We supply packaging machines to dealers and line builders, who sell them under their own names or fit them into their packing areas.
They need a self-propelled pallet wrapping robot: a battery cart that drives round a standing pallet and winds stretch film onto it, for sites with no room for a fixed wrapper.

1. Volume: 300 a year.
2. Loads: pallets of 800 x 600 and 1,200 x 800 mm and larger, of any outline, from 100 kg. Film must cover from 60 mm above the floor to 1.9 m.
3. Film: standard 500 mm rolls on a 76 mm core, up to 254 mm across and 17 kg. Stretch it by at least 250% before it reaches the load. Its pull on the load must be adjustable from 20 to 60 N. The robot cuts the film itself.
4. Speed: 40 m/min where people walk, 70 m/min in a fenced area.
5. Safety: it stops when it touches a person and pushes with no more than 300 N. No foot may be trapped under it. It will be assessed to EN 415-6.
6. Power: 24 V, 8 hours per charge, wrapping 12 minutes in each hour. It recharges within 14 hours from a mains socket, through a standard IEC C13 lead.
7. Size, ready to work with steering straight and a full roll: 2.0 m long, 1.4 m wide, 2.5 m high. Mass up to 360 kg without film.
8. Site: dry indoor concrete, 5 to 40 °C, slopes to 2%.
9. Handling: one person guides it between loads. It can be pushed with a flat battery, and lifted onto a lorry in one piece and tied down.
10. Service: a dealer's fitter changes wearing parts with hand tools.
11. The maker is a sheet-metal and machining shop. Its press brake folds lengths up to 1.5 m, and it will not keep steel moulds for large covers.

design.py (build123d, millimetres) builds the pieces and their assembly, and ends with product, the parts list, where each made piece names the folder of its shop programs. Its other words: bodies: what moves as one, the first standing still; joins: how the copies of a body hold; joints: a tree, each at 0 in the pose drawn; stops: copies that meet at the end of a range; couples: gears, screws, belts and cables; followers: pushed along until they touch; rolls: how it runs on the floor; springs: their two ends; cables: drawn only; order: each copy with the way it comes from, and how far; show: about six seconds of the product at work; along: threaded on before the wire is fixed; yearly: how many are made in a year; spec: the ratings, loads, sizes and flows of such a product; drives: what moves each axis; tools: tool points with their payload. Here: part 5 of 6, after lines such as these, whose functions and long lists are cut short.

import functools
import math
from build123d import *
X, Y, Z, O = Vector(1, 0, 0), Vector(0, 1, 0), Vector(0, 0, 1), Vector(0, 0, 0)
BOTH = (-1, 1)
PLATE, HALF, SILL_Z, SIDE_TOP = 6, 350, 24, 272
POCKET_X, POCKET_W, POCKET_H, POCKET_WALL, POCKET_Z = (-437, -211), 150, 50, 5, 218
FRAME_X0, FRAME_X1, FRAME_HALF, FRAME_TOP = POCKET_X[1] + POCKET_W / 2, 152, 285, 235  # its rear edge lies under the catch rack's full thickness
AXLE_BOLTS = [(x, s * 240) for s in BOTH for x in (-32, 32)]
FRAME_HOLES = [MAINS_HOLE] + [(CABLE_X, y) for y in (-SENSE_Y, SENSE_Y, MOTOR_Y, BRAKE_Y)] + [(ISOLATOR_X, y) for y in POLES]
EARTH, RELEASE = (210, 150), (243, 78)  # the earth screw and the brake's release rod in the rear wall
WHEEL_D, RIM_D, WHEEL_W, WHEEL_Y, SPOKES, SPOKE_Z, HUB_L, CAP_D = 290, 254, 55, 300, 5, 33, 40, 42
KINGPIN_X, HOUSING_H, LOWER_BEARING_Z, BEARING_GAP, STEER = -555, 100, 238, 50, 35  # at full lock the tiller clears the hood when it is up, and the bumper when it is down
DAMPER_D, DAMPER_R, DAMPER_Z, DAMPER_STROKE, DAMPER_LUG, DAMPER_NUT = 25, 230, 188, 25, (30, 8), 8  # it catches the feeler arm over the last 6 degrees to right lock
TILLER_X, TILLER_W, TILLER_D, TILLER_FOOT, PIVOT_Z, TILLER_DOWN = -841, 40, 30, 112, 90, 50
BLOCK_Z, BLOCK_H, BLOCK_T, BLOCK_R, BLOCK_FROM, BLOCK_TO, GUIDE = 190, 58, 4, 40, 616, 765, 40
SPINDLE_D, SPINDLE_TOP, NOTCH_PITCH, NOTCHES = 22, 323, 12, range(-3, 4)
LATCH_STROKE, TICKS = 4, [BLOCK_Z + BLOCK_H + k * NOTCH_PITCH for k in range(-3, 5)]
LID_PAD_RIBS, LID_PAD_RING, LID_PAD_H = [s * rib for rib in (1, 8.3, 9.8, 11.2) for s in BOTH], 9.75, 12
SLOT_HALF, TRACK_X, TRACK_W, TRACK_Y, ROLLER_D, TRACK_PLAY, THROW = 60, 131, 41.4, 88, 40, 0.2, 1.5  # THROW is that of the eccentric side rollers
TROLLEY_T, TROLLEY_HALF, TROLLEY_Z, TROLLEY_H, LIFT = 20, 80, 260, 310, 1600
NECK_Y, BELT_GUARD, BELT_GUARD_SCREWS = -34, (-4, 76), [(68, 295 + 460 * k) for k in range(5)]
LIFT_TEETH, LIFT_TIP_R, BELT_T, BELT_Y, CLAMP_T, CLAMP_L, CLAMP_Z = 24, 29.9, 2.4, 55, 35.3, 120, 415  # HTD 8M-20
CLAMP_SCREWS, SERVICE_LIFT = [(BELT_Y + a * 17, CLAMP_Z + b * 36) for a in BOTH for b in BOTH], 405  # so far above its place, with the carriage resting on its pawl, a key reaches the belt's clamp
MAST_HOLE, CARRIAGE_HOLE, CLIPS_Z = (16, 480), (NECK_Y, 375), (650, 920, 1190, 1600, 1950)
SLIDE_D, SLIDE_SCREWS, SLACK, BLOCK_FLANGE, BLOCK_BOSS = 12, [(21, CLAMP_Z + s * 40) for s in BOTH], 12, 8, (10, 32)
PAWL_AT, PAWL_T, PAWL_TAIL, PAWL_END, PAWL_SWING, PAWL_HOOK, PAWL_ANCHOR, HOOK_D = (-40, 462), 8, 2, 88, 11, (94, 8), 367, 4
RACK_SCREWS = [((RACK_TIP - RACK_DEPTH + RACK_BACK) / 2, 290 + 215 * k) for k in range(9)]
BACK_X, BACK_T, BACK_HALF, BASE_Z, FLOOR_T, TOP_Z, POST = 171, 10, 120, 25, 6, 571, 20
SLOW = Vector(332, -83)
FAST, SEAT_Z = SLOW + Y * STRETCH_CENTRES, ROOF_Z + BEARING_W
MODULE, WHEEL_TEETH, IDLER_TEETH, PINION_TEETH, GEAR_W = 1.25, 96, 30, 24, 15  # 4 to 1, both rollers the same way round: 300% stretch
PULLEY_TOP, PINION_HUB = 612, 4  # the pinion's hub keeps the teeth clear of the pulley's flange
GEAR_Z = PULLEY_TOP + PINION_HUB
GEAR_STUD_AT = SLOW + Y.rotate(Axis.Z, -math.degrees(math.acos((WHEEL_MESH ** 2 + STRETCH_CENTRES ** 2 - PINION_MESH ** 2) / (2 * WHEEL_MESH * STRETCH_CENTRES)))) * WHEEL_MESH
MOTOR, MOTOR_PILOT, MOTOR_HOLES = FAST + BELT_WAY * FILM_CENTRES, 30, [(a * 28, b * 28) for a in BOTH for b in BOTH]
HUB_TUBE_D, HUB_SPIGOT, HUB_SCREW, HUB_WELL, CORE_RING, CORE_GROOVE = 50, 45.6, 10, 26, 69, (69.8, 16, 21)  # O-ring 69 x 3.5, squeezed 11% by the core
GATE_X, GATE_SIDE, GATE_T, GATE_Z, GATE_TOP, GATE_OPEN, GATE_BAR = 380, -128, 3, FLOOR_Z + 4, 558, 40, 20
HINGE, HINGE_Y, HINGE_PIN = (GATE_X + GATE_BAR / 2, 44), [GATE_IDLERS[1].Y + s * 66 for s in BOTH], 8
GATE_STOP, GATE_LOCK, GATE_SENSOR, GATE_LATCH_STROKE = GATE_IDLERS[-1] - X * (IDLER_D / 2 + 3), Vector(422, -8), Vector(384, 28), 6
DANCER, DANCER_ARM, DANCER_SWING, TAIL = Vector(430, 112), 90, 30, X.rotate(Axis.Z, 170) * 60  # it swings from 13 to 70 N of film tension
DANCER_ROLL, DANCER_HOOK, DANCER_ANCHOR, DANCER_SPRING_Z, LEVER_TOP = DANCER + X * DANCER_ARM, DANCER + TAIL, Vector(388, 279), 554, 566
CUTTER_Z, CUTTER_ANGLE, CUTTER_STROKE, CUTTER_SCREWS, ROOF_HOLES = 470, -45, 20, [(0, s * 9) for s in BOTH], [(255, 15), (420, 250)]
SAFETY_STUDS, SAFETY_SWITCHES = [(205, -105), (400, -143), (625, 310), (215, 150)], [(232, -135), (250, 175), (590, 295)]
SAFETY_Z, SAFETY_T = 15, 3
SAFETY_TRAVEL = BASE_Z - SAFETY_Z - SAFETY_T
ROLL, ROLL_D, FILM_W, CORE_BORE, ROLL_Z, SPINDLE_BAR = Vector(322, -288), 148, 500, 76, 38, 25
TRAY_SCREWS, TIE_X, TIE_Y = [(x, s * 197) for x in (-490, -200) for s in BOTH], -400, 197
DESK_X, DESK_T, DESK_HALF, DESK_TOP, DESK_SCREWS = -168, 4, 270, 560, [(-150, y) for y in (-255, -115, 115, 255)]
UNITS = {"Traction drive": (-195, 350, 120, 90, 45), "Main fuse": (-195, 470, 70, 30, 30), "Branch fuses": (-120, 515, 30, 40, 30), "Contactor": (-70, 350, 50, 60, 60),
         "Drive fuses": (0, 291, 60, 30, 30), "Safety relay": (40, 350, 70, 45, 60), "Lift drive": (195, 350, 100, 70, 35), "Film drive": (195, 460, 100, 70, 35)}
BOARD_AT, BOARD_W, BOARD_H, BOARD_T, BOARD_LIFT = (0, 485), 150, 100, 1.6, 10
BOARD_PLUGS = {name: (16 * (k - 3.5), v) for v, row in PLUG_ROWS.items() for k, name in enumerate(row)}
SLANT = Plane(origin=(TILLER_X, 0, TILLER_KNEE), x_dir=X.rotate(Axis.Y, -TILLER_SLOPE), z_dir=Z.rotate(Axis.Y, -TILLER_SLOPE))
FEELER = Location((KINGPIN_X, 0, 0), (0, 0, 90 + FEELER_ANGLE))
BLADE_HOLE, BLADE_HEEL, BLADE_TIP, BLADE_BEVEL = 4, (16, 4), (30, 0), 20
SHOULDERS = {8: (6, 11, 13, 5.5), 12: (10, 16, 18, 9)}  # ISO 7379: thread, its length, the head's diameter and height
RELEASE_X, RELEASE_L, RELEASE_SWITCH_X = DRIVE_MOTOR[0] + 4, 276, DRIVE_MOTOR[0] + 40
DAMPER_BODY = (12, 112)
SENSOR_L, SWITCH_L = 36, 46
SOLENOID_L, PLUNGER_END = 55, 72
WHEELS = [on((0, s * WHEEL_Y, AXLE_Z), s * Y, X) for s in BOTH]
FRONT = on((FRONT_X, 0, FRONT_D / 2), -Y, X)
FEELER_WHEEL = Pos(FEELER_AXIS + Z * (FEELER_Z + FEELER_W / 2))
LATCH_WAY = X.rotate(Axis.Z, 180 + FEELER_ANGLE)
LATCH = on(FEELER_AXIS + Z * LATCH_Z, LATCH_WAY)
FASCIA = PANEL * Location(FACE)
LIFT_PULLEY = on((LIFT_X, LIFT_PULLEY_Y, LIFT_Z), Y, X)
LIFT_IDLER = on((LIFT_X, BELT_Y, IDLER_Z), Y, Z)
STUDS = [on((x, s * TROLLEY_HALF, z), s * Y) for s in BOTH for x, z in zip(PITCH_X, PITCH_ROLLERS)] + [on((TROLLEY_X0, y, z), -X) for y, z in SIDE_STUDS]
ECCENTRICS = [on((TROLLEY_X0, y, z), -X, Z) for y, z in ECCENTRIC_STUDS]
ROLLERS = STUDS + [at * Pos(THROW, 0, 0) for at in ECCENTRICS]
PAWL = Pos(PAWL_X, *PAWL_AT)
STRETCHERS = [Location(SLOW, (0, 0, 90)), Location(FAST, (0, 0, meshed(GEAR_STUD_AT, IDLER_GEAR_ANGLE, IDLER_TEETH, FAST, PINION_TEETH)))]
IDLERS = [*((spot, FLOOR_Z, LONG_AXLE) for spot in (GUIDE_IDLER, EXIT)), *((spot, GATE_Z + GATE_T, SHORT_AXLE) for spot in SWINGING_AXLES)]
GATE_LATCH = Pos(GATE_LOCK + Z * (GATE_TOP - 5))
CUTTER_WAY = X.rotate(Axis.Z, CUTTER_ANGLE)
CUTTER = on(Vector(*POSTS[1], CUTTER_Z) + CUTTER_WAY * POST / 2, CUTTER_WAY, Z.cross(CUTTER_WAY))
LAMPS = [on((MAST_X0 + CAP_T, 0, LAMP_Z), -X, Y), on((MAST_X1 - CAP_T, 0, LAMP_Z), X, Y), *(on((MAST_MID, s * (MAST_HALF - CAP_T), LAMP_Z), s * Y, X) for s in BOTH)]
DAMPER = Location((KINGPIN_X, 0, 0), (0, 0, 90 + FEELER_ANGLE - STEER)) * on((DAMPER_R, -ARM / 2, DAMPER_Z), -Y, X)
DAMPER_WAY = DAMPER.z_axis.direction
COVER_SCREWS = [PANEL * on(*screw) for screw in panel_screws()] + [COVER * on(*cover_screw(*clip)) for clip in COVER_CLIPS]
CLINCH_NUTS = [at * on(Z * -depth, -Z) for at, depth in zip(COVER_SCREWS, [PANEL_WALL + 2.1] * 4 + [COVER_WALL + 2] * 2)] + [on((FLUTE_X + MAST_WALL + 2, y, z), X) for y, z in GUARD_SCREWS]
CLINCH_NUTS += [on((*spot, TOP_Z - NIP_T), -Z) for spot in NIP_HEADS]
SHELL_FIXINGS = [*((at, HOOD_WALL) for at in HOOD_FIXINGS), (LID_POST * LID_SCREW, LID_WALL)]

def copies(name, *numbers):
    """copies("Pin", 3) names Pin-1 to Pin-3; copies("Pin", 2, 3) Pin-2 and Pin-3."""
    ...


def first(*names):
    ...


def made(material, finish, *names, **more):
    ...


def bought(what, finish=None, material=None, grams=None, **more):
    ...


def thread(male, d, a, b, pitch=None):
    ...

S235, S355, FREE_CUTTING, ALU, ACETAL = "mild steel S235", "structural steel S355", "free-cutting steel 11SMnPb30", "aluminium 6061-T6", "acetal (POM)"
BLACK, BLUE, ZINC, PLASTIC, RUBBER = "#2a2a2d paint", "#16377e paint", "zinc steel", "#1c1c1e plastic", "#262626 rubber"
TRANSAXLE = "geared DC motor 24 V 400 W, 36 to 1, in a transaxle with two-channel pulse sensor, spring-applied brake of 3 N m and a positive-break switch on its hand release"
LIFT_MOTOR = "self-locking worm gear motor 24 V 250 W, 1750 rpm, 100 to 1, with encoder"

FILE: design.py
FILM_MOTOR = "planetary gear motor 24 V 200 W, 3000 rpm, 10 to 1"
FRONT_WHEEL, FEELER_WHEEL_NAME = "polyurethane wheel 180 x 50 with sealed ball bearings", "pneumatic wheel 11 x 4.00-6 with sealed ball bearings"
PLUNGER, TRACK_ROLLER = "spring index plunger M12, pin 6", "polyamide track roller 40 x 14 with sealed ball bearing and M8 stud"
IDLER_PULLEY, SOLENOID = "idler pulley HTD 8M-20, 24 teeth, with sealed ball bearings", "push solenoid 24 V 30 W, stroke 20, with flatted plunger, return spring and two M4 holes in its base"
PANEL_BUTTON, TRAVEL_BUTTON = "push button 16 mm, 24 V 1 A", "momentary push button 16 mm, 24 V 1 A"
ECCENTRIC_ROLLER, PLATE_SWITCH = "polyamide track roller 40 x 14 with sealed ball bearing and eccentric M8 stud", "safety plunger switch M12, 24 V 2 A, two positive-break contacts, travel 8"
SHOCK_ABSORBER, BATTERY_SWITCH = "hydraulic shock absorber M25 x 1.5, stroke 25, 70 J, with return spring", "battery isolator switch 24 V 125 A, two poles, lockable"
BARREL = [thread(True, 12, O, Z * (SENSOR_L - 4), 1)]


def shouldered(d, length):
    size, threaded, _, _ = SHOULDERS[d]
    return bought(f"shoulder screw ISO 7379 {d} x {length}, M{size}", "blackened steel", "steel", threads=[thread(True, size, Z * -length, Z * -(length + threaded))])


PIECES = {
    **made(S235, BLACK, "Left side", "Right side", "Rear pocket", "Front wall", "Front deck", "Rear frame", "Rear wall", "Wheel guard", "Mast cheek", "Bumper lug",
           "Steering support", "Steering side", "Anchor rod", "Tiller socket", "Socket side", "Ear rod", "Mast cap"),
    **made(S235, BLACK, "Front pocket", threads=[thread(False, 5, *((TIE_X - POCKET_X[0], s * TIE_Y, POCKET_H / 2 - z) for z in (0, POCKET_WALL))) for s in BOTH]),
    **made(S235, "#38393b paint", "Tiller", "Grip loop", "Arm plate", "Arm root", "Arm rise", "Arm tip", "Block plate", "Block band", "Spindle guide"),
    **made(S355, BLACK, "Kingpin housing", "Kingpin", "Spring pin"),
    **made(S235, BLUE, "Carriage floor", "Carriage back", "Carriage post", "Roll spindle", "Carriage roof", "Gate", "Dancer tube", "Dancer arm", "Safety plate"),
    **made(S235, ZINC, "Nut bar", "Head plate", "Idler axle", "Trolley", "Panel back", "Long axle", "Short axle", "Short idler", "Cover clip", "Battery tray", "Battery bar", "Control plate"),
    **made(FREE_CUTTING, ZINC, "Tiller pin", "Feeler spindle", "Roller stub", "Roller journal"),
    **made(ALU, "aluminium", "Belt block", "Neck block", "Bearing block", "Roller foot", "Roller tube", "Long idler", "Hub tube"),
    **made(ACETAL, PLASTIC, "Hub cap", "Idler plug", "Cable sleeve"),
    **made("steel C45", "blackened steel", "Gear wheel"),  # the three gears run with open-gear grease, under the cover
    **made(ACETAL, "white plastic", "Lower hub", "Upper hub"),
    **made("steel C45", "blackened steel", "Pinion"),
    **made("phosphor bronze", "bronze", "Tiller bush"),
    **made("spring steel", "#1e1e1e paint", "Bumper strip"),
    **made("spring steel", "steel", "Steering spring", "Tiller spring", "Dancer spring"),
    **made("stainless steel 420", "stainless steel", "Blade"),
    **made("aluminium 6063-T6", "#3f3f42 paint", "Mast"),
    **made("aluminium A356", "aluminium", "Rear wheel", inside="#1c1c1e paint"),
    **made("rubber NR", RUBBER, "Rear tyre"),
    **made("rubber EPDM", "#303031 rubber", "Bumper", "Roller sleeve"),
    **made("rubber EPDM", "grey rubber", "Hood pad"),
    **made("felt", "grey felt", "Drag felt"),
    **made("ABS", "#1f4fb4 plastic", "Hood"),
    **made("ABS", PLASTIC, "Lid", "Carriage cover"),
    **made("ABS", "#625f5b plastic", "Panel housing"),
    **made("aluminium 5052-H32", "#0c0c0c paint", "Fascia"),
    **made("ABS", "#38393b plastic", "Switch box top", "Switch box bottom"),
    **made("FR4", "green", "Control board"),
    **made(S235, BLACK, "Belly plate", "Damper lug", "Buffer tab", "Hood stop", "Stop rod"),
    **made(S235, ZINC, "Pulley guard"),
    **made("aluminium 6063-T6", "#3f3f42 paint", "Belt guard"),
    **made(S235, "#38393b paint", "Tiller sleeve"),
    **made(S355, BLACK, "Spring post"),
    **made(S355, BLUE, "Dancer hook"),
    **made(ALU, "aluminium", "Blade guard"),
    **made(S235, BLACK, "Frame web"),
    **made(S355, ZINC, "Pawl"),
    **made(S355, BLACK, "Catch rack"),
    **made(S235, ZINC, "Chain bracket", "Lid post"),
    **made(S235, BLUE, "Gate bar", "Gate lug", "Gate striker", "Dancer lever", "Nip guard"),
    **made(FREE_CUTTING, ZINC, "Kingpin spacer", "Gear stud", "Dancer anchor"),
    **made("steel C45", "blackened steel", "Idler gear"),
    **made("spring steel", "steel", "Pawl spring", "Drag spring"),
    **made(S235, BLACK, "Lifting beam", "Tine stop"),
    "Bumper screw": bought("ISO7380 M6x8", "blackened steel"), "Transaxle bolt": bought("ISO4017 M10x25"), "End screw": bought("ISO7380 M8x16"),
    "Kingpin nut": bought("ISO7040 M20"), "Front axle": bought("ISO4017 M12x100"), "Front axle nut": bought("ISO7040 M12"), "Tiller clip": bought("DIN6799 10"),
    "Tiller bolt": bought("ISO7380 M8x60", ZINC), "Tiller nut": bought("ISO7040 M8"), "Tiller screw": bought("TAPPING 4.8x9.5", ZINC), "Box screw": bought("TAPPING 3.5x16"),
    "Arm bolt": bought("ISO4017 M8x20"), "Mast bolt": bought("ISO7380 M10x25", ZINC), "Head screw": bought("ISO4762 M6x20"), "Cap screw": bought("ISO7380 M6x12", "blackened steel"),
    "Lift motor screw": bought("ISO4017 M6x16"), "Jack screw": bought("ISO4017 M8x80"), "Clamp screw": bought("ISO7380 M6x20"), "Neck screw": bought("ISO4762 M8x55"),
    "Panel back screw": bought("ISO7380 M5x16"), "Cover screw": bought("ISO7380 M4x8", ZINC), "Roof screw": bought("ISO4762 M6x16"), "Post screw": bought("ISO4762 M8x20"),
    "Block screw": bought("ISO7380 M6x20"), "Floor screw": bought("ISO10642 M6x16"), "Shaft screw": bought("ISO7380 M6x12"), "Long axle screw": bought("ISO7380 M6x16"),
    "Short axle screw": bought("ISO7380 M6x12"), "Gate stop": bought("ISO4017 M6x25"), "Gate pin": shouldered(HINGE_PIN, PLATE + 2), "Anchor screw": bought("ISO7380 M6x12"),
    "Dancer stop": bought("ISO4017 M6x25"), "Blade screw": bought("ISO4762 M3x6"), "Photocell screw": bought("ISO4762 M4x25"), "Safety stud": bought("STUD M6x30"),
    "Safety nut": bought("ISO7040 M6"), "Unit screw": bought("ISO4762 M4x8"), "Tie rod": bought("ROD M5x235"), "Tie nut": bought("ISO7040 M5"), "Deck screw": bought("ISO7380 M5x8"),
    "Jam nut": bought("ISO4032 M5"), "Plate screw": bought("ISO4017 M5x10"), "Panel back nut": bought("ISO7040 M5"), "Clinch nut": bought("CLINCH M4"), "Guard screw": bought("ISO4026 M4x6"),
    "Pulley guard screw": bought("ISO7380 M4x10"), "Belt guard screw": bought("ISO7380 M5x8"), "Nut bar screw": bought("ISO10642 M4x12"), "Rack screw": bought("ISO7380 M5x12"),
    "Release rod": bought(f"ROD M6x{RELEASE_L}"), "Release nut": bought("ISO4032 M6"), "Wing nut": bought("DIN315 M6"), "Plunger nut": bought("ISO4035 M12"), "Eccentric nut": bought("ISO4032 M8"),
    "Chain screw": bought("ISO7380 M5x8"), "Bracket screw": bought("ISO4762 M6x16"), "Gear washer": bought("washer 6.4 x 14 x 3", ZINC, "steel"), "Gear screw": bought("ISO4762 M6x60"), "Core ring": bought(f"ORING {CORE_RING}x3.5"),
    "Slide screw": shouldered(SLIDE_D, 25), "Pawl pivot": shouldered(SLIDE_D, 30), "Pawl nut": bought("ISO7040 M10"), "Pawl anchor": bought("grooved pin DIN 1469 6 x 20, with a neck for a spring", ZINC, "steel"),
    "Pawl hook": bought("grooved pin DIN 1469 4 x 16, with a neck for a spring", ZINC, "steel"), "Neck dowel": bought("ISO2338 8x60"), "Cutter screw": bought("ISO4762 M4x30"),
    "Nip foot screw": bought("ISO7380 M4x6"), "Nip head screw": bought("ISO7380 M4x12"), "Isolator screw": bought("ISO7380 M4x10"),
    "Pawl washer": bought("shim ring DIN 988 12 x 18 x 1.5", "steel", "steel"), "Idler shim": bought("shim ring 10 x 13 x 1", "steel", "steel"), "Thrust washer": bought("shim ring 25 x 33 x 1.5", "steel", "steel"),
    "Mast shim": bought("pack of slotted shims for M10, 1.5 thick", "steel", "steel"), "Shell washer": bought("rubber washer 6.4 x 14 x 3", RUBBER, "rubber"), "Shell screw": bought("ISO7380 M6x16", "blackened steel"),
    "Idler inner ring": bought("BEARING 6800"), "Idler outer ring": bought("BEARING 6800"), "Gear inner ring": bought("BEARING 6000"), "Gear outer ring": bought("BEARING 6000"),
    "Hub screw": bought("TAPPING 3.5x9.5"), "Cap ring": bought("ORING 39x2"), "Earth screw": bought("ISO7045 M4x6"), "Earth terminal": bought("serrated ring terminal M4 for 1.5 mm2", "brass", "brass", 1),
    "Wall grommet": bought("rubber grommet for a 22 mm hole in 8 mm, bore 18", RUBBER, "rubber", 2),
    "Board standoff": bought("STANDOFF M3x10"), "Board screw": bought("ISO7045 M3x8"), "Sensor nut": bought("ISO4035 M12x1"), "Jack nut": bought("ISO4032 M8"),
    "Grommet": bought("rubber grommet for a 22 mm hole in 6 mm, bore 18", RUBBER, "rubber", 2), "Mast grommet": bought("rubber grommet for a 24 mm hole in 4 mm, bore 20", RUBBER, "rubber", 2),
    "Kingpin inner ring": bought("BEARING 6205"), "Kingpin outer ring": bought("BEARING 6205"), "Roller inner ring": bought("BEARING 6004"), "Roller outer ring": bought("BEARING 6004"),
    "End washer": bought("washer 8.4 x 30 x 3", ZINC, "steel"), "Shaft washer": bought("washer DIN 440 6.6 x 22 x 2", ZINC, "steel"), "Kingpin washer": bought("spacer washer 21 x 32 x 6", ZINC, "steel"),
    "Wheel key": bought("parallel key DIN 6885 A 6 x 6 x 32", "steel", "steel"), "Lift key": bought("parallel key DIN 6885 A 6 x 6 x 28", "steel", "steel"),
    "Roller key": bought("parallel key DIN 6885 A 5 x 5 x 36", "steel", "steel"), "Motor key": bought("parallel key DIN 6885 A 5 x 5 x 16", "steel", "steel"),
    "Transaxle case": bought(TRANSAXLE, "aluminium", "aluminium", 8500, threads=[thread(False, 10, (x, y, FRAME_TOP - PLATE), (x, y, FRAME_TOP - PLATE - 24)) for x, y in AXLE_BOLTS]),
    "Transaxle motor": bought(TRANSAXLE, BLACK, "steel", 5200), "Transaxle brake": bought(TRANSAXLE, ZINC, "steel", 900, threads=[thread(False, 6, (RELEASE_X, *RELEASE), (RELEASE_X - 8, *RELEASE))]),
    "Release switch": bought(TRANSAXLE, PLASTIC, "PA6", 20),
    "Transaxle shaft": bought(TRANSAXLE, "steel", "steel", 290, threads=[thread(False, 8, Z * (HUB_L - 0.5), Z * (HUB_L - 24.5))]),
    "Front wheel": bought(FRONT_WHEEL, "#55565a paint", "cast iron", 2600), "Front tyre": bought(FRONT_WHEEL, "#3a3835 rubber", "polyurethane", 480), "Front wheel sleeve": bought(FRONT_WHEEL, "steel", "steel", 160),
    "Feeler tyre": bought(FEELER_WHEEL_NAME, "#2c2a28 rubber", "rubber", 1300), "Feeler rim": bought(FEELER_WHEEL_NAME, ZINC, "steel", 850), "Feeler sleeve": bought(FEELER_WHEEL_NAME, "steel", "steel", 140),
    "Plunger body": bought(PLUNGER, ZINC, "steel", 30, threads=[thread(True, 12, Z * (SPINDLE_D / 2 + 1), Z * BLOCK_R)]), "Plunger pin": bought(PLUNGER, PLASTIC, "steel", 20),
    "Feeler grip": bought("taper knob 26 x 38 with M8 stud", PLASTIC, "bakelite", 30, threads=[thread(True, 8, O, Z * -14)]),
    "Buffer": bought("rubber buffer 25 x 25 with M6 x 18 stud", RUBBER, "rubber", 25, threads=[thread(True, 6, O, Z * -18)]),
    "Tiller buffer": bought("rubber buffer 20 x 15 with M6 x 10 stud", RUBBER, "rubber", 12, threads=[thread(True, 6, O, Z * -10)]),
    "Steering damper": bought(SHOCK_ABSORBER, "blackened steel", "steel", 280, threads=[thread(True, DAMPER_D, *(Z * z for z in DAMPER_BODY), 1.5)]), "Damper rod": bought(SHOCK_ABSORBER, "steel", "steel", 35),
    "Damper nut": bought("lock nut M25 x 1.5, 30 across flats", "blackened steel", "steel", 18, threads=[thread(False, DAMPER_D, O, Z * DAMPER_NUT, 1.5)]),
    "Bumper switch": bought("pressure-sensitive safety ribbon switch 16 x 4, four wires, 24 V, 20 N", RUBBER, "rubber", 130),
    "Limit sensor": bought("inductive sensor M12, non-flush, 24 V, range 8", "steel", "brass", 25, threads=BARREL),
    "Guard sensor": bought("inductive safety sensor M12, flush, 24 V, range 4, two outputs", "steel", "brass", 25, threads=BARREL),
    "Plate switch": bought(PLATE_SWITCH, "steel", "brass", 40, threads=[thread(True, 12, O, Z * 16, 1)]), "Switch plunger": bought(PLATE_SWITCH, "steel", "steel", 5),
    "Dancer sensor": bought("analogue inductive sensor M12, flush, 24 V, 0 to 10 V", "steel", "brass", 25, threads=BARREL),
    "Cap post": bought("hexagon spacer M6, male and female", ZINC, "steel", 20, threads=[thread(True, 6, O, Z * -8), thread(False, 6, Z * 32.5, Z * 18.5)]),
    "Energy chain": bought("energy chain 26 x 10 inside, bend radius 48, 1100 long", PLASTIC, "PA6"),
    "Chain end": bought("end link with tie tab for an energy chain 26 x 10", PLASTIC, "PA6", 8),
    "Cable clip": bought("self-adhesive cable holder 51 x 16 inside", PLASTIC, "PA6", 4),
    "Post boot": bought("rubber cap for a battery post", RUBBER, "rubber", 3), "Inlet boot": bought("insulating boot for a C14 inlet, with cord grip", RUBBER, "rubber", 8),
    "Long lamp": bought("LED light bar 24 V 2 W, 152 long", "white plastic", "PC", 25), "Short lamp": bought("LED light bar 24 V 1.5 W, 112 long", "white plastic", "PC", 18),
    "Lift gearmotor": bought(LIFT_MOTOR, "#55606e paint", "aluminium", 5800), "Lift shaft": bought(LIFT_MOTOR, "steel", "steel", 350, threads=[thread(False, 6, Z * 0.5, Z * 18.5)]),
    "Lift pulley": bought("timing pulley HTD 8M-20, 24 teeth, bore 18 with keyway", "steel", "steel"),
    "Lift idler": bought(IDLER_PULLEY, "aluminium", "aluminium", 220), "Lift idler sleeve": bought(IDLER_PULLEY, "steel", "steel", 90),
    "Lift belt": bought("toothed belt HTD 8M-20, steel cord, 3862 long", RUBBER, "polyurethane", 480),
    "Clamp plate": bought("belt clamp plate HTD 8M-20, tapped M6", ZINC, "steel", threads=[thread(False, 6, (8, y, z), (0, y, z)) for y, z in CLAMP_SCREWS]),
    "Track stud": bought(TRACK_ROLLER, "steel", "steel", 35, threads=[thread(True, 8, O, Z * -14)]), "Track wheel": bought(TRACK_ROLLER, "white plastic", "PA6", 35),
    "Eccentric stud": bought(ECCENTRIC_ROLLER, "steel", "steel", 40, threads=[thread(True, 8, Z * -16, Z * -28)]), "Eccentric wheel": bought(ECCENTRIC_ROLLER, "white plastic", "PA6", 35),
    "Touch screen": bought("7 inch colour touch screen 24 V 5 W, RS-485", "#141c38 plastic", "glass", 380),
    "Panel button": bought(PANEL_BUTTON, "chrome", "brass", 20, threads=[thread(True, 16, O, Z * -14, 1)]), "Red cap": bought(PANEL_BUTTON, "#d0202a plastic", "PC", 1), "Green cap": bought(PANEL_BUTTON, "#14a070 plastic", "PC", 1),
    "Travel button": bought(TRAVEL_BUTTON, PLASTIC, "PA6", 8, threads=[thread(True, 16, O, Z * -12, 1)]), "Travel button cap": bought(TRAVEL_BUTTON, PLASTIC, "PC", 1),
    "Key switch": bought("key switch 16 mm, three positions, 24 V 3 A", "chrome", "brass", 30, threads=[thread(True, 16, O, Z * -14, 1)]),
    "Button nut": bought("ring nut M16 x 1", "brass", "brass", 2, threads=[thread(False, 16, O, Z * 3, 1)]),
    "Stop button": bought("emergency stop button 22 mm, 24 V 3 A, two break contacts", "#e8383a plastic", "PA6", 45, threads=[thread(True, 22, O, Z * -16, 1)]),
    "Stop disc": bought("emergency stop collar 50", "#f0b818 plastic", "PA6"), "Stop nut": bought("ring nut M22 x 1", PLASTIC, "PA6", 2, threads=[thread(False, 22, O, Z * 4, 1)]),
    "Film gearmotor": bought(FILM_MOTOR, BLACK, "steel", 3800, threads=[thread(False, 6, (x, y, 0), (x, y, -16)) for x, y in MOTOR_HOLES]),
    "Film shaft": bought(FILM_MOTOR, "steel", "steel", 130, threads=[thread(False, 6, Z * (PULLEY_TOP - TOP_Z - 0.5), Z * (PULLEY_TOP - TOP_Z - 16.5))]),
    "Roller pulley": bought("timing pulley HTD 5M-15, 25 teeth, bore 16 with keyway", "aluminium", "aluminium"), "Motor pulley": bought("timing pulley HTD 5M-15, 30 teeth, bore 16 with keyway", "aluminium", "aluminium"),
    "Film belt": bought("toothed belt HTD 400-5M-15", RUBBER, "rubber", 25),
    "Cutter solenoid": bought(SOLENOID, ZINC, "steel", 210, threads=[thread(False, 4, (x, y, 0), (x, y, 12)) for x, y in CUTTER_SCREWS]),
    "Cutter plunger": bought(SOLENOID, "steel", "steel", 38, threads=[thread(False, 3, (0, 0, PLUNGER_END - 8 + BLADE_HOLE), (-5, 0, PLUNGER_END - 8 + BLADE_HOLE))]),
    "Photocell": bought("diffuse photocell 24 V, range 1.5 m", "#e0b020 plastic", "ABS", 40), "Junction box": bought("junction box with 24 terminals, 24 V 40 A", "grey plastic", "PC", 160),
    "Film core": bought("stretch film roll 500 mm on a 76 mm core", "#c8a474 card", "card", 650, prop=True), "Film": bought("stretch film roll 500 mm on a 76 mm core", "#e2e2de plastic", "LDPE", 4950, prop=True),
    "Battery": bought("sealed lead-acid battery 12 V 125 Ah", "#3a3d42 plastic", "PP", 36000), "Charger": bought("battery charger, mains in with its fuse, 24 V 15 A out, with drive inhibit", "aluminium", "aluminium", 2400),
    "Isolator": bought(BATTERY_SWITCH, PLASTIC, "PA6", 380), "Isolator handle": bought(BATTERY_SWITCH, "#d0202a plastic", "PA6", 25),
    "Mains inlet": bought("flanged mains inlet IEC 60320 C14", PLASTIC, "PA6", 12), "Inlet screw": bought("ISO7045 M3x8"),
    "Traction drive": bought("brushed motor controller 24 V 70 A with brake output, isolated commands and a safe enable for each direction", "aluminium", "aluminium", 600), "Main fuse": bought("slow fuse 80 A in a covered holder", PLASTIC, "PA6", 90),
    "Contactor": bought("contactor 24 V 125 A", PLASTIC, "PA6", 420), "Safety relay": bought("configurable safety relay 24 V, six two-channel inputs, speed monitor, reset input, six safe outputs of 2 A", "#e0b020 plastic", "PA6", 200),
    "Lift drive": bought("brushed motor controller 24 V 30 A with isolated commands and a safe enable for each direction", "aluminium", "aluminium", 300),
    "Film drive": bought("brushed motor controller 24 V 30 A with isolated commands and a safe enable", "aluminium", "aluminium", 300),
    "Drive fuses": bought("two fuses 30 A in a covered holder with a minus bar", PLASTIC, "PA6", 80),
    "Branch fuses": bought("blade fuses 20 A and 5 A in a covered holder", PLASTIC, "PA6", 50),
    "Lid pad": bought("self-adhesive foam rubber pad 30 x 8 x 12", RUBBER, "foam", 1),
}

# What moves as one

ARM_WELDMENT = first("Arm plate", "Arm root", "Arm rise", "Arm tip", "Block band", "Spindle guide") + copies("Block plate", 2)
SPUN = {"idler 1": "carriage", "idler 2": "carriage", "idler 3": "gate", "idler 4": "gate", "idler 5": "gate", "idler 6": "dancer"}  # each idler, and what carries its axle
IDLER_AXLES = copies("Long axle", 2) + copies("Short axle", 4)
WHEEL_COPIES = copies("Track wheel", len(STUDS)) + copies("Eccentric wheel", len(ECCENTRICS))


def on_axles(body):
    return [copy for k, carrier in enumerate(SPUN.values()) if carrier == body for name in ("Idler inner ring", "Idler shim") for copy in copies(name, 2 * k + 1, 2 * k + 2)]


BODIES = {
    "frame": first("Rear frame"),
    **{name: [f"{piece}-{k}" for piece in ("Transaxle shaft", "Wheel key", "Rear wheel", "Rear tyre", "End washer", "End screw", "Hub cap", "Cap ring")] for k, name in ((1, "left wheel"), (2, "right wheel"))},
    "steering": first("Steering support", "Steering side", "Kingpin", "Kingpin washer", "Kingpin nut", "Front wheel sleeve", "Front axle", "Front axle nut", "Tiller pin", "Tiller clip", "Plunger body")
    + first("Stop rod", "Anchor rod", "Kingpin spacer", "Buffer tab", "Tiller buffer") + copies("Kingpin inner ring", 2) + copies("Arm bolt", 4) + ARM_WELDMENT + ["Spring pin-1", "Guard sensor-2", "Sensor nut-4", "Wall grommet-3", "Tiller spring-1"],
    "damper": first("Damper rod"),
    "front wheel": first("Front wheel", "Front tyre"),
    "tiller": first("Tiller socket", "Socket side", "Ear rod", "Tiller", "Tiller screw", "Switch box top", "Switch box bottom") + copies("Box screw", 4)
    + [copy for name in ("Tiller bush", "Tiller sleeve", "Grip loop", "Tiller bolt", "Tiller nut", "Travel button", "Travel button cap", "Button nut") for copy in copies(name, 2)],
    "feeler latch": first("Plunger pin"),
    "feeler spindle": first("Feeler spindle", "Feeler grip", "Feeler sleeve") + ["End washer-3", "End screw-3"],
    "feeler wheel": first("Feeler rim", "Feeler tyre"),
    "lift pulley": first("Lift shaft", "Lift key", "Lift pulley") + ["Shaft washer-4", "Shaft screw-4"],
    "lift idler": first("Lift idler"),
    "carriage": first("Trolley", "Chain bracket", "Chain end", "Cable sleeve", "Pawl washer", "Pawl pivot", "Pawl nut", "Pawl anchor", "Pawl spring", "Neck block", "Carriage floor", "Carriage back", "Roll spindle", "Carriage roof",
                      "Bearing block", "Gear stud", "Gear inner ring", "Gear washer", "Gear screw", "Film gearmotor", "Film belt", "Gate stop", "Plunger nut", "Guard sensor", "Dancer sensor", "Dancer anchor",
                      "Anchor screw", "Dancer spring", "Nip guard", "Cutter solenoid", "Blade guard", "Guard screw", "Photocell", "Junction box", "Carriage cover", "Drag felt", "Thrust washer", "Drag spring")
    + [copy for name, count in (("Track stud", 6), ("Eccentric stud", 2), ("Eccentric nut", 2), ("Chain screw", 2), ("Bracket screw", 2), ("Neck dowel", 2), ("Neck screw", 4), ("Carriage post", 2),
                                ("Roof screw", 7), ("Post screw", 2), ("Block screw", 4), ("Roller stub", 2), ("Floor screw", 5), ("Long axle", 3), ("Long axle screw", 3), ("Gate lug", 2), ("Dancer stop", 2),
                                ("Plate switch", 3), ("Photocell screw", 2), ("Cover clip", 2), ("Unit screw", 4), ("Cutter screw", 2), ("Nip foot screw", 2), ("Nip head screw", 2)) for copy in copies(name, count)]
    + copies("Cover screw", 5, 6) + copies("Clinch nut", 5, 6) + copies("Clinch nut", 9, 10) + copies("Sensor nut", 5, 8) + copies("Grommet", 10, 11) + on_axles("carriage")
    + ["Sensor nut-3", "Plunger body-2", "Roller inner ring-1", "Roller inner ring-3", "Roller outer ring-2", "Roller outer ring-4", "End washer-4", "End screw-4"],
    "belt block": first("Belt block", "Clamp plate") + copies("Clamp screw", 4) + copies("Slide screw", 2),
    "pawl": first("Pawl", "Pawl hook"),
    **{f"track wheel {k + 1}": [copy] for k, copy in enumerate(WHEEL_COPIES)},
    **{name: [f"{piece}-{k}" for piece in ("Roller foot", "Roller tube", "Roller sleeve", "Roller journal", "Roller key", "Shaft washer", "Shaft screw")] + [f"Roller outer ring-{2 * k - 1}", f"Roller inner ring-{2 * k}"] + more
       for k, name, more in ((1, "slow roller", first("Gear wheel")), (2, "fast roller", first("Pinion", "Roller pulley")))},
    "film pulley": first("Film shaft", "Motor key", "Motor pulley") + ["Shaft washer-3", "Shaft screw-3"],
    "idler gear": first("Idler gear", "Gear outer ring"),
    "gate": first("Gate", "Gate bar", "Gate striker") + copies("Gate pin", 2) + copies("Short axle", 3) + copies("Short axle screw", 6) + on_axles("gate"),
    "gate latch": ["Plunger pin-2"],
    "dancer": first("Dancer tube", "Dancer lever", "Dancer hook") + copies("Dancer arm", 2) + copies("Idler plug", 2) + copies("Short axle screw", 7, 8) + ["Short axle-4"] + on_axles("dancer"),
    **{f"idler {k + 1}": [name] + copies("Idler outer ring", 2 * k + 1, 2 * k + 2) for k, name in enumerate(copies("Long idler", 2) + copies("Short idler", 4))},
    "cutter": first("Cutter plunger", "Blade", "Blade screw"),
    "safety plate": first("Safety plate") + copies("Safety stud", 4) + copies("Safety nut", 4),
    **{f"plate switch {k + 1}": [copy] for k, copy in enumerate(copies("Switch plunger", 3))},
    "film roll": first("Lower hub", "Core ring", "Hub tube", "Upper hub", "Film core", "Film") + copies("Hub screw", 2),
}


def joined(how, base, *others):
    return [[other, base, how] for other in others]


JOINS = [
    *joined("weld", "Front pocket-1", *first("Left side", "Right side", "Front wall", "Front deck")), *joined("weld", "Rear pocket-1", *first("Left side", "Right side", "Rear frame")),
    *joined("weld", "Front wall-1", *first("Left side", "Right side", "Front deck"), *copies("Bumper lug", 2)), *joined("weld", "Front deck-1", "Kingpin housing-1", "Spring post-1", "Damper lug-1"),
    *joined("weld", "Belly plate-1", *first("Left side", "Right side", "Front wall")), ["Hood stop-3", "Front pocket-1", "weld"], ["Lid post-1", "Battery bar-1", "weld"],
    *[join for web in copies("Frame web", 2) for join in joined("weld", web, *first("Rear frame", "Rear pocket", "Belly plate", "Front wall"))],
    *joined("weld", "Rear frame-1", "Rear wall-1", *copies("Hood stop", 2), *copies("Wheel guard", 2), *copies("Mast cheek", 2)),
    *joined("weld", "Rear pocket-1", *copies("Tine stop", 2), *copies("Mast cheek", 2)), *joined("weld", "Lifting beam-1", *copies("Mast cheek", 2)),
    *joined("weld", "Steering support-1", "Steering side-1", "Kingpin-1", "Spring pin-1", "Stop rod-1", "Anchor rod-1", "Buffer tab-1"), *joined("weld", "Tiller socket-1", "Socket side-1", "Ear rod-1"),
    *joined("weld", "Tiller-1", *copies("Grip loop", 2), *copies("Tiller sleeve", 2)), ["Dancer hook-1", "Dancer lever-1", "weld"], *joined("weld", "Gate-1", *first("Gate bar", "Gate striker")),
    *joined("weld", "Arm root-1", *first("Arm plate", "Arm rise")), *joined("weld", "Arm tip-1", *first("Arm rise", "Spindle guide")),
    *[join for plate in copies("Block plate", 2) for join in joined("weld", plate, *first("Block band", "Spindle guide"))],
    *joined("weld", "Carriage floor-1", *first("Carriage back", "Roll spindle"), *copies("Carriage post", 2), *copies("Gate lug", 2)), *joined("weld", "Dancer tube-1", "Dancer lever-1", *copies("Dancer arm", 2)),
    *joined("press", "Kingpin housing-1", *copies("Kingpin outer ring", 2)), ["Tiller bush-1", "Tiller socket-1", "press"], ["Tiller bush-2", "Socket side-1", "press"],
    *joined("press", "Bearing block-1", "Roller outer ring-2", "Roller outer ring-4"), *joined("press", "Safety plate-1", *copies("Safety stud", 4)), *joined("press", "Control plate-1", *copies("Board standoff", 6)),
    *joined("press", "Panel back-1", *copies("Clinch nut", 4)), *[[f"Clinch nut-{k + 4}", f"Cover clip-{k}", "press"] for k in (1, 2)], *joined("press", "Pulley guard-1", *copies("Clinch nut", 7, 8)),
    *joined("press", "Nip guard-1", *copies("Clinch nut", 9, 10)), ["Pawl hook-1", "Pawl-1", "press"],
    *joined("press", "Trolley-1", *first("Cable sleeve", "Pawl anchor"), *copies("Neck dowel", 2)), ["Gear outer ring-1", "Idler gear-1", "press"], ["Core ring-1", "Lower hub-1", "press"],
    ["Inlet boot-1", "Mains inlet-1", "press"], *[[f"Post boot-{k + 1}", f"Battery-{k // 2 + 1}", "press"] for k in range(4)],
    # The acetal plugs are also trapped lengthwise, so they stay in if they creep.
    *joined("press", "Dancer tube-1", *copies("Idler plug", 2)),
    *[join for idler in SPUN for join in joined("press", *BODIES[idler])],
    # Retaining compound fixes the inner rings, so that each idler is changed with its axle.
    *[join for k, axle in enumerate(IDLER_AXLES) for join in joined("glue", axle, *copies("Idler inner ring", 2 * k + 1, 2 * k + 2))],
    *[join for k in (1, 2) for join in (
        [f"Rear tyre-{k}", f"Rear wheel-{k}", "glue"], *joined("press", f"Cap ring-{k}", f"Hub cap-{k}", f"Rear wheel-{k}"), *joined("glue", f"Roller tube-{k}", f"Roller foot-{k}", f"Roller journal-{k}", f"Roller sleeve-{k}"),
        [f"Roller outer ring-{2 * k - 1}", f"Roller foot-{k}", "press"], [f"Roller inner ring-{2 * k}", f"Roller journal-{k}", "press"])],
    # Threadlocker, on the screws in the ends of shafts and spindles
    *[[screw, shaft, "glue"] for screw, shaft in zip(copies("End screw", 4) + copies("Shaft screw", 4),
                                                     copies("Transaxle shaft", 2) + first("Feeler spindle", "Roll spindle") + copies("Roller journal", 2) + first("Film shaft", "Lift shaft"))],
    *joined("glue", "Bumper strip-1", "Bumper-1", "Bumper switch-1"), *joined("glue", "Mast cap-1", *copies("Long lamp", 2), *copies("Short lamp", 2)), *joined("glue", "Fascia-1", *first("Panel housing", "Touch screen")),
    ["Drag felt-1", "Carriage floor-1", "glue"], *[[pad, seat, "glue"] for pad, seat in zip(copies("Hood pad", 4), ("Left side-1", "Wheel guard-1", "Right side-1", "Wheel guard-2"))],
    *joined("glue", "Hood-1", *copies("Lid pad", len(LID_PAD_RIBS))), *joined("glue", "Mast-1", *copies("Cable clip", len(CLIPS_Z))), ["Film core-1", "Lower hub-1", "rests"],
]


def joint(name, kind, carrier, at, axis, span=None, moves=None, **more):
    return {"name": name, "type": kind, "on": carrier, "moves": moves or name, "at": list(Vector(at)), "axis": list(axis), **({"range": list(span)} if span else {}), **more}

JOINTS = [
    joint("left wheel", "hinge", "frame", WHEELS[0].position, -Y), joint("right wheel", "hinge", "frame", WHEELS[1].position, -Y),
    # The spring steers right until the feeler meets the load. Let go, it runs into the damper, and then the pin meets the end of the deck's slot.
    joint("steering", "hinge", "frame", (KINGPIN_X, 0, LOWER_BEARING_Z), Z, (-STEER, STEER), holds_by="load", posed=True),
    joint("damper", "slide", "frame", (DAMPER * Pos(0, 0, DAMPER_BODY[0])).position, DAMPER_WAY, (0, DAMPER_STROKE)),
    joint("front wheel", "hinge", "steering", FRONT.position, -Y),
    joint("tiller", "hinge", "steering", (TILLER_X, 0, PIVOT_Z), -Y, (0, TILLER_DOWN)),
    joint("feeler latch", "slide", "steering", LATCH.position, LATCH_WAY, (0, LATCH_STROKE), holds_by=first("Plunger pin", "Plunger body")),
    joint("feeler height", "slide", "steering", LATCH.position, Z, (NOTCHES[0] * NOTCH_PITCH, NOTCHES[-1] * NOTCH_PITCH), "feeler spindle", after={"feeler latch": LATCH_STROKE}, holds_by=first("Plunger pin", "Feeler spindle")),
    joint("feeler wheel", "hinge", "feeler spindle", FEELER_WHEEL.position, Z),
    joint("lift", "slide", "frame", (TRACK_X, 0, CLAMP_Z), Z, (0, LIFT), "carriage"),
    joint("belt block", "slide", "carriage", (TRACK_X, *SLIDE_SCREWS[0]), -Z, (0, SLACK), holds_by="load"),  # the belt's pull holds it up
    joint("pawl", "hinge", "carriage", PAWL.position, -X, (0, PAWL_SWING)),
    joint("lift pulley", "hinge", "frame", LIFT_PULLEY.position, -Y), joint("lift idler", "hinge", "frame", LIFT_IDLER.position, -Y),
    *[joint(f"track wheel {k + 1}", "hinge", "carriage", at.position, at.z_axis.direction) for k, at in enumerate(ROLLERS)],
    joint("fast roller", "hinge", "carriage", FAST + Z * TOP_Z, Z), joint("slow roller", "hinge", "carriage", SLOW + Z * TOP_Z, Z), joint("film pulley", "hinge", "carriage", MOTOR + Z * TOP_Z, Z),
    joint("idler gear", "hinge", "carriage", GEAR_STUD_AT + Z * GEAR_Z, Z),
    joint("gate latch", "slide", "carriage", GATE_LATCH.position, Z, (0, GATE_LATCH_STROKE), holds_by=["Plunger pin-2", "Plunger body-2"]),
    joint("gate", "hinge", "carriage", (HINGE[0], HINGE_Y[0], HINGE[1]), Y, (0, GATE_OPEN), after={"gate latch": GATE_LATCH_STROKE}, holds_by=["Plunger pin-2", "Gate striker-1"]),
    joint("dancer", "hinge", "carriage", DANCER + Z * GATE_Z, Z, (0, DANCER_SWING)),
    *[joint(idler, "hinge", carrier, spot + Z * z, Z) for (idler, carrier), (spot, z, _) in zip(SPUN.items(), IDLERS)],
    joint("cutter", "slide", "carriage", CUTTER.position, CUTTER_WAY, (0, CUTTER_STROKE)),
    joint("safety plate", "slide", "carriage", (*SAFETY_STUDS[0], SAFETY_Z), Z, (0, SAFETY_TRAVEL), holds_by="load"),  # it also tilts on its studs, and switches after 1.5
    *[joint(f"plate switch {k + 1}", "slide", "carriage", (*spot, BASE_Z), Z, (0, SAFETY_TRAVEL)) for k, spot in enumerate(SAFETY_SWITCHES)],
    joint("film roll", "hinge", "carriage", ROLL + Z * ROLL_Z, Z),
]
STOPS = [{"joint": name, "at": at, "between": pair} for name, at, pair in (
    ("steering", -STEER, ["Spring pin-1", "Front deck-1"]), ("steering", STEER, ["Spring pin-1", "Front deck-1"]), ("tiller", 0, first("Tiller", "Tiller buffer")),
    ("tiller", TILLER_DOWN, first("Tiller socket", "Stop rod")), ("lift", 0, first("Trolley", "Buffer")), ("lift", LIFT, ["Trolley-1", "Buffer-2"]),
    ("belt block", 0, first("Slide screw", "Trolley")), ("belt block", SLACK, first("Slide screw", "Trolley")),
    ("gate", 0, first("Gate", "Gate stop")), ("gate", GATE_OPEN, first("Gate", "Gate lug")), ("dancer", 0, ["Dancer arm-2", "Dancer stop-1"]), ("dancer", DANCER_SWING, ["Dancer arm-2", "Dancer stop-2"]),
    ("safety plate", 0, first("Safety nut", "Carriage floor")), ("safety plate", SAFETY_TRAVEL, first("Safety plate", "Carriage floor")))]
COUPLES = [
    {"follows": "lift pulley", "drive": "lift", "ratio": 360 / (8 * LIFT_TEETH), "between": first("Lift pulley", "Belt block"), "belt": "Lift belt-1"},
    {"follows": "lift idler", "drive": "lift pulley", "between": first("Lift idler", "Lift pulley"), "belt": "Lift belt-1"},
    {"follows": "film pulley", "drive": "fast roller", "between": first("Motor pulley", "Roller pulley"), "belt": "Film belt-1"},
    {"follows": "idler gear", "drive": "fast roller", "ratio": -PINION_TEETH / IDLER_TEETH, "between": first("Idler gear", "Pinion")},
    {"follows": "slow roller", "drive": "idler gear", "ratio": -IDLER_TEETH / WHEEL_TEETH, "between": first("Gear wheel", "Idler gear")},
]
FOLLOWERS = [
    {"joint": "damper", "between": first("Damper rod", "Arm root"), "toward": -1},
    {"joint": "pawl", "between": ["Pawl-1", "Slide screw-2"], "toward": 1},
    *[{"joint": f"plate switch {k + 1}", "between": [copy, "Safety plate-1"], "toward": -1} for k, copy in enumerate(copies("Switch plunger", 3))],
]
DRIVES = [
    *[{"joint": name, "by": ["Transaxle case-1", f"Transaxle shaft-{k}"], "rated": 17, "peak": 50, "speed": 527, "brake": True, "with": other}
      for k, name, other in ((1, "left wheel", "right wheel"), (2, "right wheel", "left wheel"))],  # one motor and a differential; 80 m/min
    {"joint": "lift", "by": first("Lift gearmotor", "Lift shaft"), "rated": 1500, "peak": 2500, "speed": 56, "brake": True},  # 3.4 m/min; the brake is the self-locking worm, and the pawl backs up the belt
    {"joint": "fast roller", "by": first("Film gearmotor", "Film shaft"), "rated": 4.8, "peak": 12, "speed": 2160},  # 80 m/min of film
    {"joint": "cutter", "by": first("Cutter solenoid", "Cutter plunger"), "rated": 15, "peak": 25, "speed": 400},
]

# Order of assembly


def put(names, way=Z, travel=100, **more):
    return {"put": [names] if isinstance(names, str) else names, "from": list(way), "travel": travel, **more}


def moved(name, *path):
    """Put in by several straight moves, given from its place outward."""
    return {"put": [name], "path": [list(move) for move in path]}


def group(name, base, *steps):
    return {"group": name, "steps": [{"put": [base] if isinstance(base, str) else base}, *steps]}


def ring_pair(kind, k):
    return [f"{kind} inner ring-{k}", f"{kind} outer ring-{k}"]


def wheel_steps(k, way):
    return [group(f"rear wheel {k}", f"Rear wheel-{k}", put(f"Rear tyre-{k}", way)), put(f"Wheel key-{k}", X, 200), put(f"@rear wheel {k}", way),
            put(f"End washer-{k}", way), put(f"End screw-{k}", way), group(f"hub cap {k}", f"Hub cap-{k}", put(f"Cap ring-{k}", -way)), put(f"@hub cap {k}", way)]


def idler_group(k):
    return group(f"idler {k}", BODIES[f"idler {k}"][0], put(ring_pair("Idler", 2 * k - 1), -Z), put(ring_pair("Idler", 2 * k)),
                 put(IDLER_AXLES[k - 1], Z, 560), put(f"Idler shim-{2 * k - 1}", -Z), put(f"Idler shim-{2 * k}"))


def swinging_idler(k, way):
    """Idler k goes in between the arms that carry it."""
    return [idler_group(k), put(f"@idler {k}", way), put(f"Short axle screw-{2 * k - 5}", -Z), put(f"Short axle screw-{2 * k - 4}")]


def roller_group(k):
    return group(f"roller {k}", f"Roller tube-{k}", put(f"Roller sleeve-{k}", Z, 550), put(f"Roller journal-{k}"), put(f"Roller foot-{k}", -Z), put(ring_pair("Roller", 2 * k - 1), -Z))


ARM_WAY, GRIP_UP, FASCIA_OUT = FEELER.x_axis.direction, SLANT.z_dir, FASCIA.z_axis.direction
CLINCH_STEPS = [put(f"Clinch nut-{k + 1}", at.z_axis.direction, 8) for k, at in enumerate(CLINCH_NUTS)]

CHASSIS_STEPS = [
    {"put": first("Left side")}, put(first("Front pocket", "Rear pocket"), Y), put("Right side-1", Y), put(copies("Tine stop", 2), -Z),
    put("Front wall-1", -Z, 250), put("Belly plate-1", -Z), put("Front deck-1", -Z, 250),
    put("Damper lug-1", -Z, 250), put(copies("Frame web", 2), X, 400), put("Rear frame-1", X, 200),
    group("cheeks", "Mast cheek-1", put("Lifting beam-1", Y), put("Mast cheek-2", Y)),
    put("Rear wall-1", X), put(copies("Wheel guard", 2) + ["@cheeks"] + copies("Hood stop", 3), Z, 150), put(copies("Bumper lug", 2), -Z, 150), put(first("Kingpin housing", "Spring post")),
    put("Earth terminal-1", -X, 20), put("Earth screw-1", -X, 20),
    group("transaxle", first("Transaxle case", "Transaxle motor", "Transaxle brake", "Release switch") + copies("Transaxle shaft", 2)), put("@transaxle", -Z, 250), put(copies("Transaxle bolt", 4)),
    put("Release nut-1", -Z), put("Release rod-1", X, RELEASE_L), put("Wing nut-1", X),
    *wheel_steps(1, -Y), *wheel_steps(2, Y), put("Mains inlet-1", X), put(copies("Inlet screw", 2), X), put("Inlet boot-1", -X, 25), put(first("Buffer", "Limit sensor")), put("Sensor nut-1"),
    put(copies("Grommet", len(FRAME_HOLES)), Z, 20), put(copies("Wall grommet", 2), -X, 20), put(first("Isolator", "Isolator handle"), X), put(copies("Isolator screw", 4), X),
]
STEERING_STEPS = [
    group("steering support", "Steering support-1", put("Steering side-1", Y), put("Buffer tab-1", -X), put("Tiller buffer-1", -X), put(["Kingpin-1", "Spring pin-1"]),
          put(["Stop rod-1", "Anchor rod-1", "Guard sensor-2", "Wall grommet-3"], Y), put("Sensor nut-4", Y),
          put(first("Front wheel", "Front tyre", "Front wheel sleeve"), -Z, 200), put("Front axle-1", -Y), put("Front axle nut-1", Y),
          group("tiller socket", "Tiller socket-1", put("Socket side-1", Y), put("Ear rod-1", Y), put("Tiller bush-1", -Y), put("Tiller bush-2", Y)), put("@tiller socket", -X), put("Tiller pin-1", -Y), put("Tiller clip-1", -X),
          put("Tiller spring-1", -Z, 150)),
    put(ring_pair("Kingpin", 1), -Z), put("Kingpin spacer-1"), put(ring_pair("Kingpin", 2)), put("@steering support", -Z, 350), put("Kingpin washer-1"), put("Kingpin nut-1"), put("Steering spring-1", Z, 130), put("Steering spring-2"),
    group("feeler", "Arm plate-1", *[put(name, ARM_WAY) for name in first("Arm root", "Arm rise", "Arm tip", "Spindle guide")], put("Block band-1"), put("Block plate-1", -Z), put("Block plate-2"),
          group("feeler spindle", "Feeler spindle-1", put(first("Feeler sleeve", "Feeler rim", "Feeler tyre"), -Z), put("End washer-3", -Z), put("End screw-3", -Z)),
          put("@feeler spindle", -Z, 300), put(first("Plunger body", "Plunger pin"), LATCH_WAY), put("Feeler grip-1")),
    put("@feeler", Y, 400), *[moved(name, Y * 28, Z * -250) for name in copies("Arm bolt", 2)], put(copies("Arm bolt", 3, 4), Y, 24),
    group("damper", first("Steering damper", "Damper rod"), put("Damper nut-1", DAMPER_WAY)), moved("@damper", DAMPER_WAY * -90, Z * -250), moved("Damper nut-2", DAMPER_WAY * 75, Z * -250),
    group("bumper", "Bumper strip-1", put("Bumper switch-1", Z, 70), put("Bumper-1", -X, 700)), put("@bumper", -Z, 200), put(copies("Bumper screw", 4), -Y), put(copies("Bumper screw", 5, 8), Y),
]
MAST_STEPS = [
    group("mast", "Mast-1", put(copies("Nut bar", 2), -Z, 560), put(copies("Nut bar screw", 2), -Y), put(copies("Nut bar screw", 3, 4), Y), put(copies("Cable clip", len(CLIPS_Z)), X, 200),
          put(copies("Mast grommet", 2), -X, 30), put("Catch rack-1", -X, 20), put(copies("Rack screw", len(RACK_SCREWS)), X),
          group("panel back", "Panel back-1", *CLINCH_STEPS[:4]), put("@panel back", -Y), put(copies("Panel back screw", 4) + ["Grommet-9"], -Y),
          *[moved(name, Y * 85, X * 200) for name in first("Energy chain") + copies("Panel back nut", 4)]),
    put("@mast", Z, 600), put(copies("Mast bolt", 2), -Y), put(copies("Mast bolt", 3, 4), Y), put(copies("Mast shim", 4), -X),
    group("lift gearmotor", first("Lift gearmotor", "Lift shaft"), put("Lift key-1", X)), moved("@lift gearmotor", Y * 78, Z * 600), put(copies("Lift motor screw", 4), Y, 145),
    *[moved(name, Y * -55, X * 200) for name in ("Lift pulley-1", "Shaft washer-4")], put("Shaft screw-4", -Y, 200),
    group("pulley guard", "Pulley guard-1", *CLINCH_STEPS[6:8]), moved("@pulley guard", Y * -60, Z * 40, X * 200), put(copies("Pulley guard screw", 2), -X),
    group("lift idler", "Idler axle-1", put(first("Lift idler sleeve", "Lift idler"), Y)),
    group("trolley", "Trolley-1", *[put([wheel.replace("wheel", "stud"), wheel], at.z_axis.direction) for wheel, at in zip(WHEEL_COPIES, ROLLERS)], put(copies("Eccentric nut", 2), X),
          put("Cable sleeve-1", -X), put(first("Pawl washer", "Pawl anchor") + copies("Neck dowel", 2), X),
          group("pawl", "Pawl-1", put("Pawl hook-1", Y)), put("@pawl", X), put("Pawl pivot-1", X), put("Pawl nut-1", -X),
          put("Chain bracket-1", -X), put(copies("Bracket screw", 2), -X), put("Chain end-1", Y, 40), put(copies("Chain screw", 2), Y)),
    put("@trolley", Z, 2000),
    group("head", "Head plate-1", put(copies("Jack screw", 2)), put(copies("Jack nut", 2), -Z), put("@lift idler", -Z), put(copies("Cap post", 2) + ["Limit sensor-2", "Grommet-8"]),
          put(["Buffer-2", "Sensor nut-2"], -Z)),
    put("@head", Z, 150), put(copies("Head screw", 4)),
    group("belt block", "Belt block-1", put("Clamp plate-1", -X), put(copies("Clamp screw", 4), X)), moved("@belt block", Z * SERVICE_LIFT, Y * -25, X * 200),
    {"put": first("Lift belt"), "in_place": "threaded"},  # its ends are clamped with the block slid up into the open slot, and the jack screws tension it
    put(copies("Slide screw", 2), X), put("Pawl spring-1", X),
    put("Belt guard-1", X), put(copies("Belt guard screw", len(BELT_GUARD_SCREWS)), X),
    group("mast cap", "Mast cap-1", *[moved(name, at.z_axis.direction * -4, Z * -60) for name, at in zip(copies("Long lamp", 2) + copies("Short lamp", 2), LAMPS)]), put("@mast cap"), put(copies("Cap screw", 2)),
    group("panel", "Fascia-1", put("Touch screen-1", -FASCIA_OUT), *[put(names, FASCIA_OUT) for names in (first("Panel button", "Red cap"), ["Panel button-2", "Green cap-1"], "Key switch-1", "Stop disc-1", "Stop button-1")],
          put(copies("Button nut", 3, 5) + first("Stop nut"), -FASCIA_OUT), put("Panel housing-1", -FASCIA_OUT)),
    put("@panel", -Y), *[put(f"Cover screw-{k + 1}", at.z_axis.direction, 30) for k, at in enumerate(COVER_SCREWS[:4])],
]
CARRIAGE_STEPS = [
    group("carriage base", "Carriage floor-1", put(first("Carriage back", "Roll spindle") + copies("Carriage post", 2) + copies("Gate lug", 2)),
          *[step for k in (1, 2, 3) for step in (group(f"plate switch {k}", [f"Plate switch-{k}", f"Switch plunger-{k}"], put(f"Sensor nut-{k + 5}", -Z)), put(f"@plate switch {k}"))],
          group("cutter", first("Cutter solenoid", "Cutter plunger"), put("Blade-1", CUTTER.x_axis.direction), put("Blade screw-1", CUTTER.x_axis.direction),
                put("Blade guard-1", CUTTER_WAY), put("Guard screw-1", CUTTER.x_axis.direction)),
          put("@cutter", Z, 150), put(copies("Cutter screw", 2), -CUTTER_WAY, 40),
          put("Junction box-1", X), put(copies("Unit screw", 3, 4), X, 40), idler_group(1), idler_group(2), put(["@idler 1", "@idler 2", "Long axle-3"] + copies("Roller stub", 2)), put(copies("Floor screw", 5), -Z),
          group("safety plate", "Safety plate-1", put(copies("Safety stud", 4), -Z)), put("@safety plate", -Z), put(copies("Safety nut", 4), Z, 30)),
    put("Neck block-1", X), put("@carriage base", X, 200), put(copies("Neck screw", 4), X),
    group("nip guard", "Nip guard-1", *CLINCH_STEPS[8:]), put("@nip guard", Z, 600), put(copies("Nip foot screw", 2), Z, 600), roller_group(1), roller_group(2), put(["@roller 1", "@roller 2"], Z, 600),
    group("gate", "Gate-1", put("Gate bar-1", X), put("Gate striker-1"), *[step for k in (3, 4, 5) for step in swinging_idler(k, -X)]),
    put("@gate", Z, 600), put("Gate pin-1", -Y, 30), put("Gate pin-2", Y, 30),
    group("dancer", "Dancer tube-1", put("Dancer arm-1", -Z), put("Dancer arm-2"), put("Dancer lever-1"), put("Dancer hook-1", -Z, 30), put("Idler plug-1", -Z), put("Idler plug-2"), *swinging_idler(6, X)),
    put("@dancer", Z, 600),
    group("roof", "Carriage roof-1", put(first("Film gearmotor", "Film shaft"), -Z), put(copies("Roof screw", 4, 7)), put("Dancer anchor-1", -Z),
          *[group(f"cover clip {k}", f"Cover clip-{k}", CLINCH_STEPS[k + 3]) for k in (1, 2)], group("gate latch", ["Plunger body-2", "Plunger pin-2"], put("Plunger nut-1", -Z)),
          put(first("Guard sensor", "Dancer sensor", "Photocell", "Anchor screw", "Gate stop") + copies("Dancer stop", 2) + ["@cover clip 1", "@cover clip 2", "@gate latch"]),
          put(copies("Photocell screw", 2) + copies("Unit screw", 2) + copies("Grommet", 10, 11) + ["Sensor nut-3", "Sensor nut-5"])),
    put("@roof", Z, 300), put(copies("Roof screw", 3) + copies("Post screw", 2) + copies("Long axle screw", 3) + copies("Nip head screw", 2)),
    put("Dancer spring-1", Z.cross(DANCER_ANCHOR - DANCER_HOOK).normalized(), 20), put("Bearing block-1"), put(copies("Block screw", 4)), put(ring_pair("Roller", 2)), put(ring_pair("Roller", 4)),
    put("Roller key-1", STRETCHERS[0].x_axis.direction, 20), put("Roller key-2", STRETCHERS[1].x_axis.direction, 20), put("Motor key-1", X),
    put(first("Roller pulley", "Motor pulley")), {"put": first("Film belt"), "in_place": "threaded"},  # a closed belt, laid over the pulleys with the motor slid in
    put("Gear stud-1"), group("idler gear", "Idler gear-1", put(ring_pair("Gear", 1), -Z)), put("@idler gear"), put("Gear washer-1"), put("Gear screw-1"),
    put("Pinion-1"), put("Gear wheel-1"), put(copies("Shaft washer", 3)), put(copies("Shaft screw", 3)),
    put("Carriage cover-1", Z, 120), *[put(f"Cover screw-{k + 5}", at.z_axis.direction, 30) for k, at in enumerate(COVER_SCREWS[4:])],
    put("Drag felt-1", Z, 550), group("lower hub", "Lower hub-1", put("Core ring-1")), group("roll hubs", "Hub tube-1", put("@lower hub", -Z), put("Upper hub-1"), put(copies("Hub screw", 2), X)),
    put("@roll hubs", Z, 550), put("Thrust washer-1"), put("Drag spring-1"), put("End washer-4"), put("End screw-4"),
]
CLOSING_STEPS = [
    group("control plate", "Control plate-1", put(copies("Board standoff", 6), -X), put("Control board-1", X), put(copies("Board screw", 6), X), put(first(*UNITS), X), put(copies("Unit screw", 5, 20), X)),
    moved("@control plate", Z * 10, X * -100, Z * 450), *[moved(name, Z * 14, X * 55, Y * 25, Z * 450) for name in copies("Plate screw", 4)],
    put(first("Battery tray", "Charger"), Z, 150), put(copies("Deck screw", 8), Z, 150),
    put(copies("Tie rod", 2)), put(copies("Jam nut", 2), Z, 250), put(copies("Battery", 2), Z, 300),
    group("battery bar", "Battery bar-1", put("Lid post-1")), put("@battery bar"), put(copies("Tie nut", 2) + copies("Post boot", 4)), put(copies("Hood pad", 4)),
    *[put(f"Shell washer-{2 * k + 1}", at.z_axis.direction, 20) for k, (at, _) in enumerate(SHELL_FIXINGS)],
    group("hood", "Hood-1", put(copies("Lid pad", len(LID_PAD_RIBS)))), moved("@hood", Z * 480, X * -200), moved("Lid-1", Z * 80, X * -100),
    *[put(name, at.z_axis.direction, 22) for k, (at, _) in enumerate(SHELL_FIXINGS) for name in (f"Shell washer-{2 * k + 2}", f"Shell screw-{k + 1}")],
    group("tiller", "Tiller-1", put("Grip loop-1", Y), put("Grip loop-2", -Y), put(copies("Tiller sleeve", 2), Y),
          group("switch box", "Switch box bottom-1", *[put([f"Travel button-{k}", f"Travel button cap-{k}"], -GRIP_UP) for k in (1, 2)], put(copies("Button nut", 2), GRIP_UP)),
          put("@switch box", -GRIP_UP), put("Switch box top-1", GRIP_UP), put(copies("Box screw", 4), -GRIP_UP)),
    put("@tiller", Z, 120), put(copies("Tiller bolt", 2), -Y), put(copies("Tiller nut", 2), Y), put("Tiller screw-1", -X, 30), put(first("Film core", "Film"), Z, 550),
]
ORDER = CHASSIS_STEPS + STEERING_STEPS + MAST_STEPS + CARRIAGE_STEPS + CLOSING_STEPS

# Cables


def cable(d, *way, finish=RUBBER):
    """Straights between the corners given, and bends of 3.6 diameters; a body's name says what carries the corners after it."""
    corners, body = [], "frame"
    for item in way:
        if isinstance(item, str):
            body = item
        else:
            corners.append((body, Vector(*tuple(item)[:3]), item[3] if len(tuple(item)) > 3 else 3.6 * d))
    through = []
    for k, (body, at, radius) in enumerate(corners):
        a = (at - corners[k - 1][1] if k else corners[1][1] - at).normalized()
        b = (corners[k + 1][1] - at).normalized() if k < len(corners) - 1 else a
        back = radius * (a - b).length / (a + b).length
        for point, heading in ((at - a * back, a), (at + b * back, b)) if back > 1.5 else ((at, (a + b).normalized()),):
            if not through or (point - Vector(through[-1][1])).length > 1.5:
                through.append([body, [round(v, 2) for v in point], [round(v, 3) for v in heading]])
    return {"d": d, "finish": finish, "through": through}


def plugged(name, reach):
    """A plug on the board, and the corner in front of it."""
    u, v = BOARD_PLUGS[name]
    return [(x, BOARD_AT[0] + u, BOARD_AT[1] + v) for x in (DESK_X + BOARD_LIFT + BOARD_T, reach)]
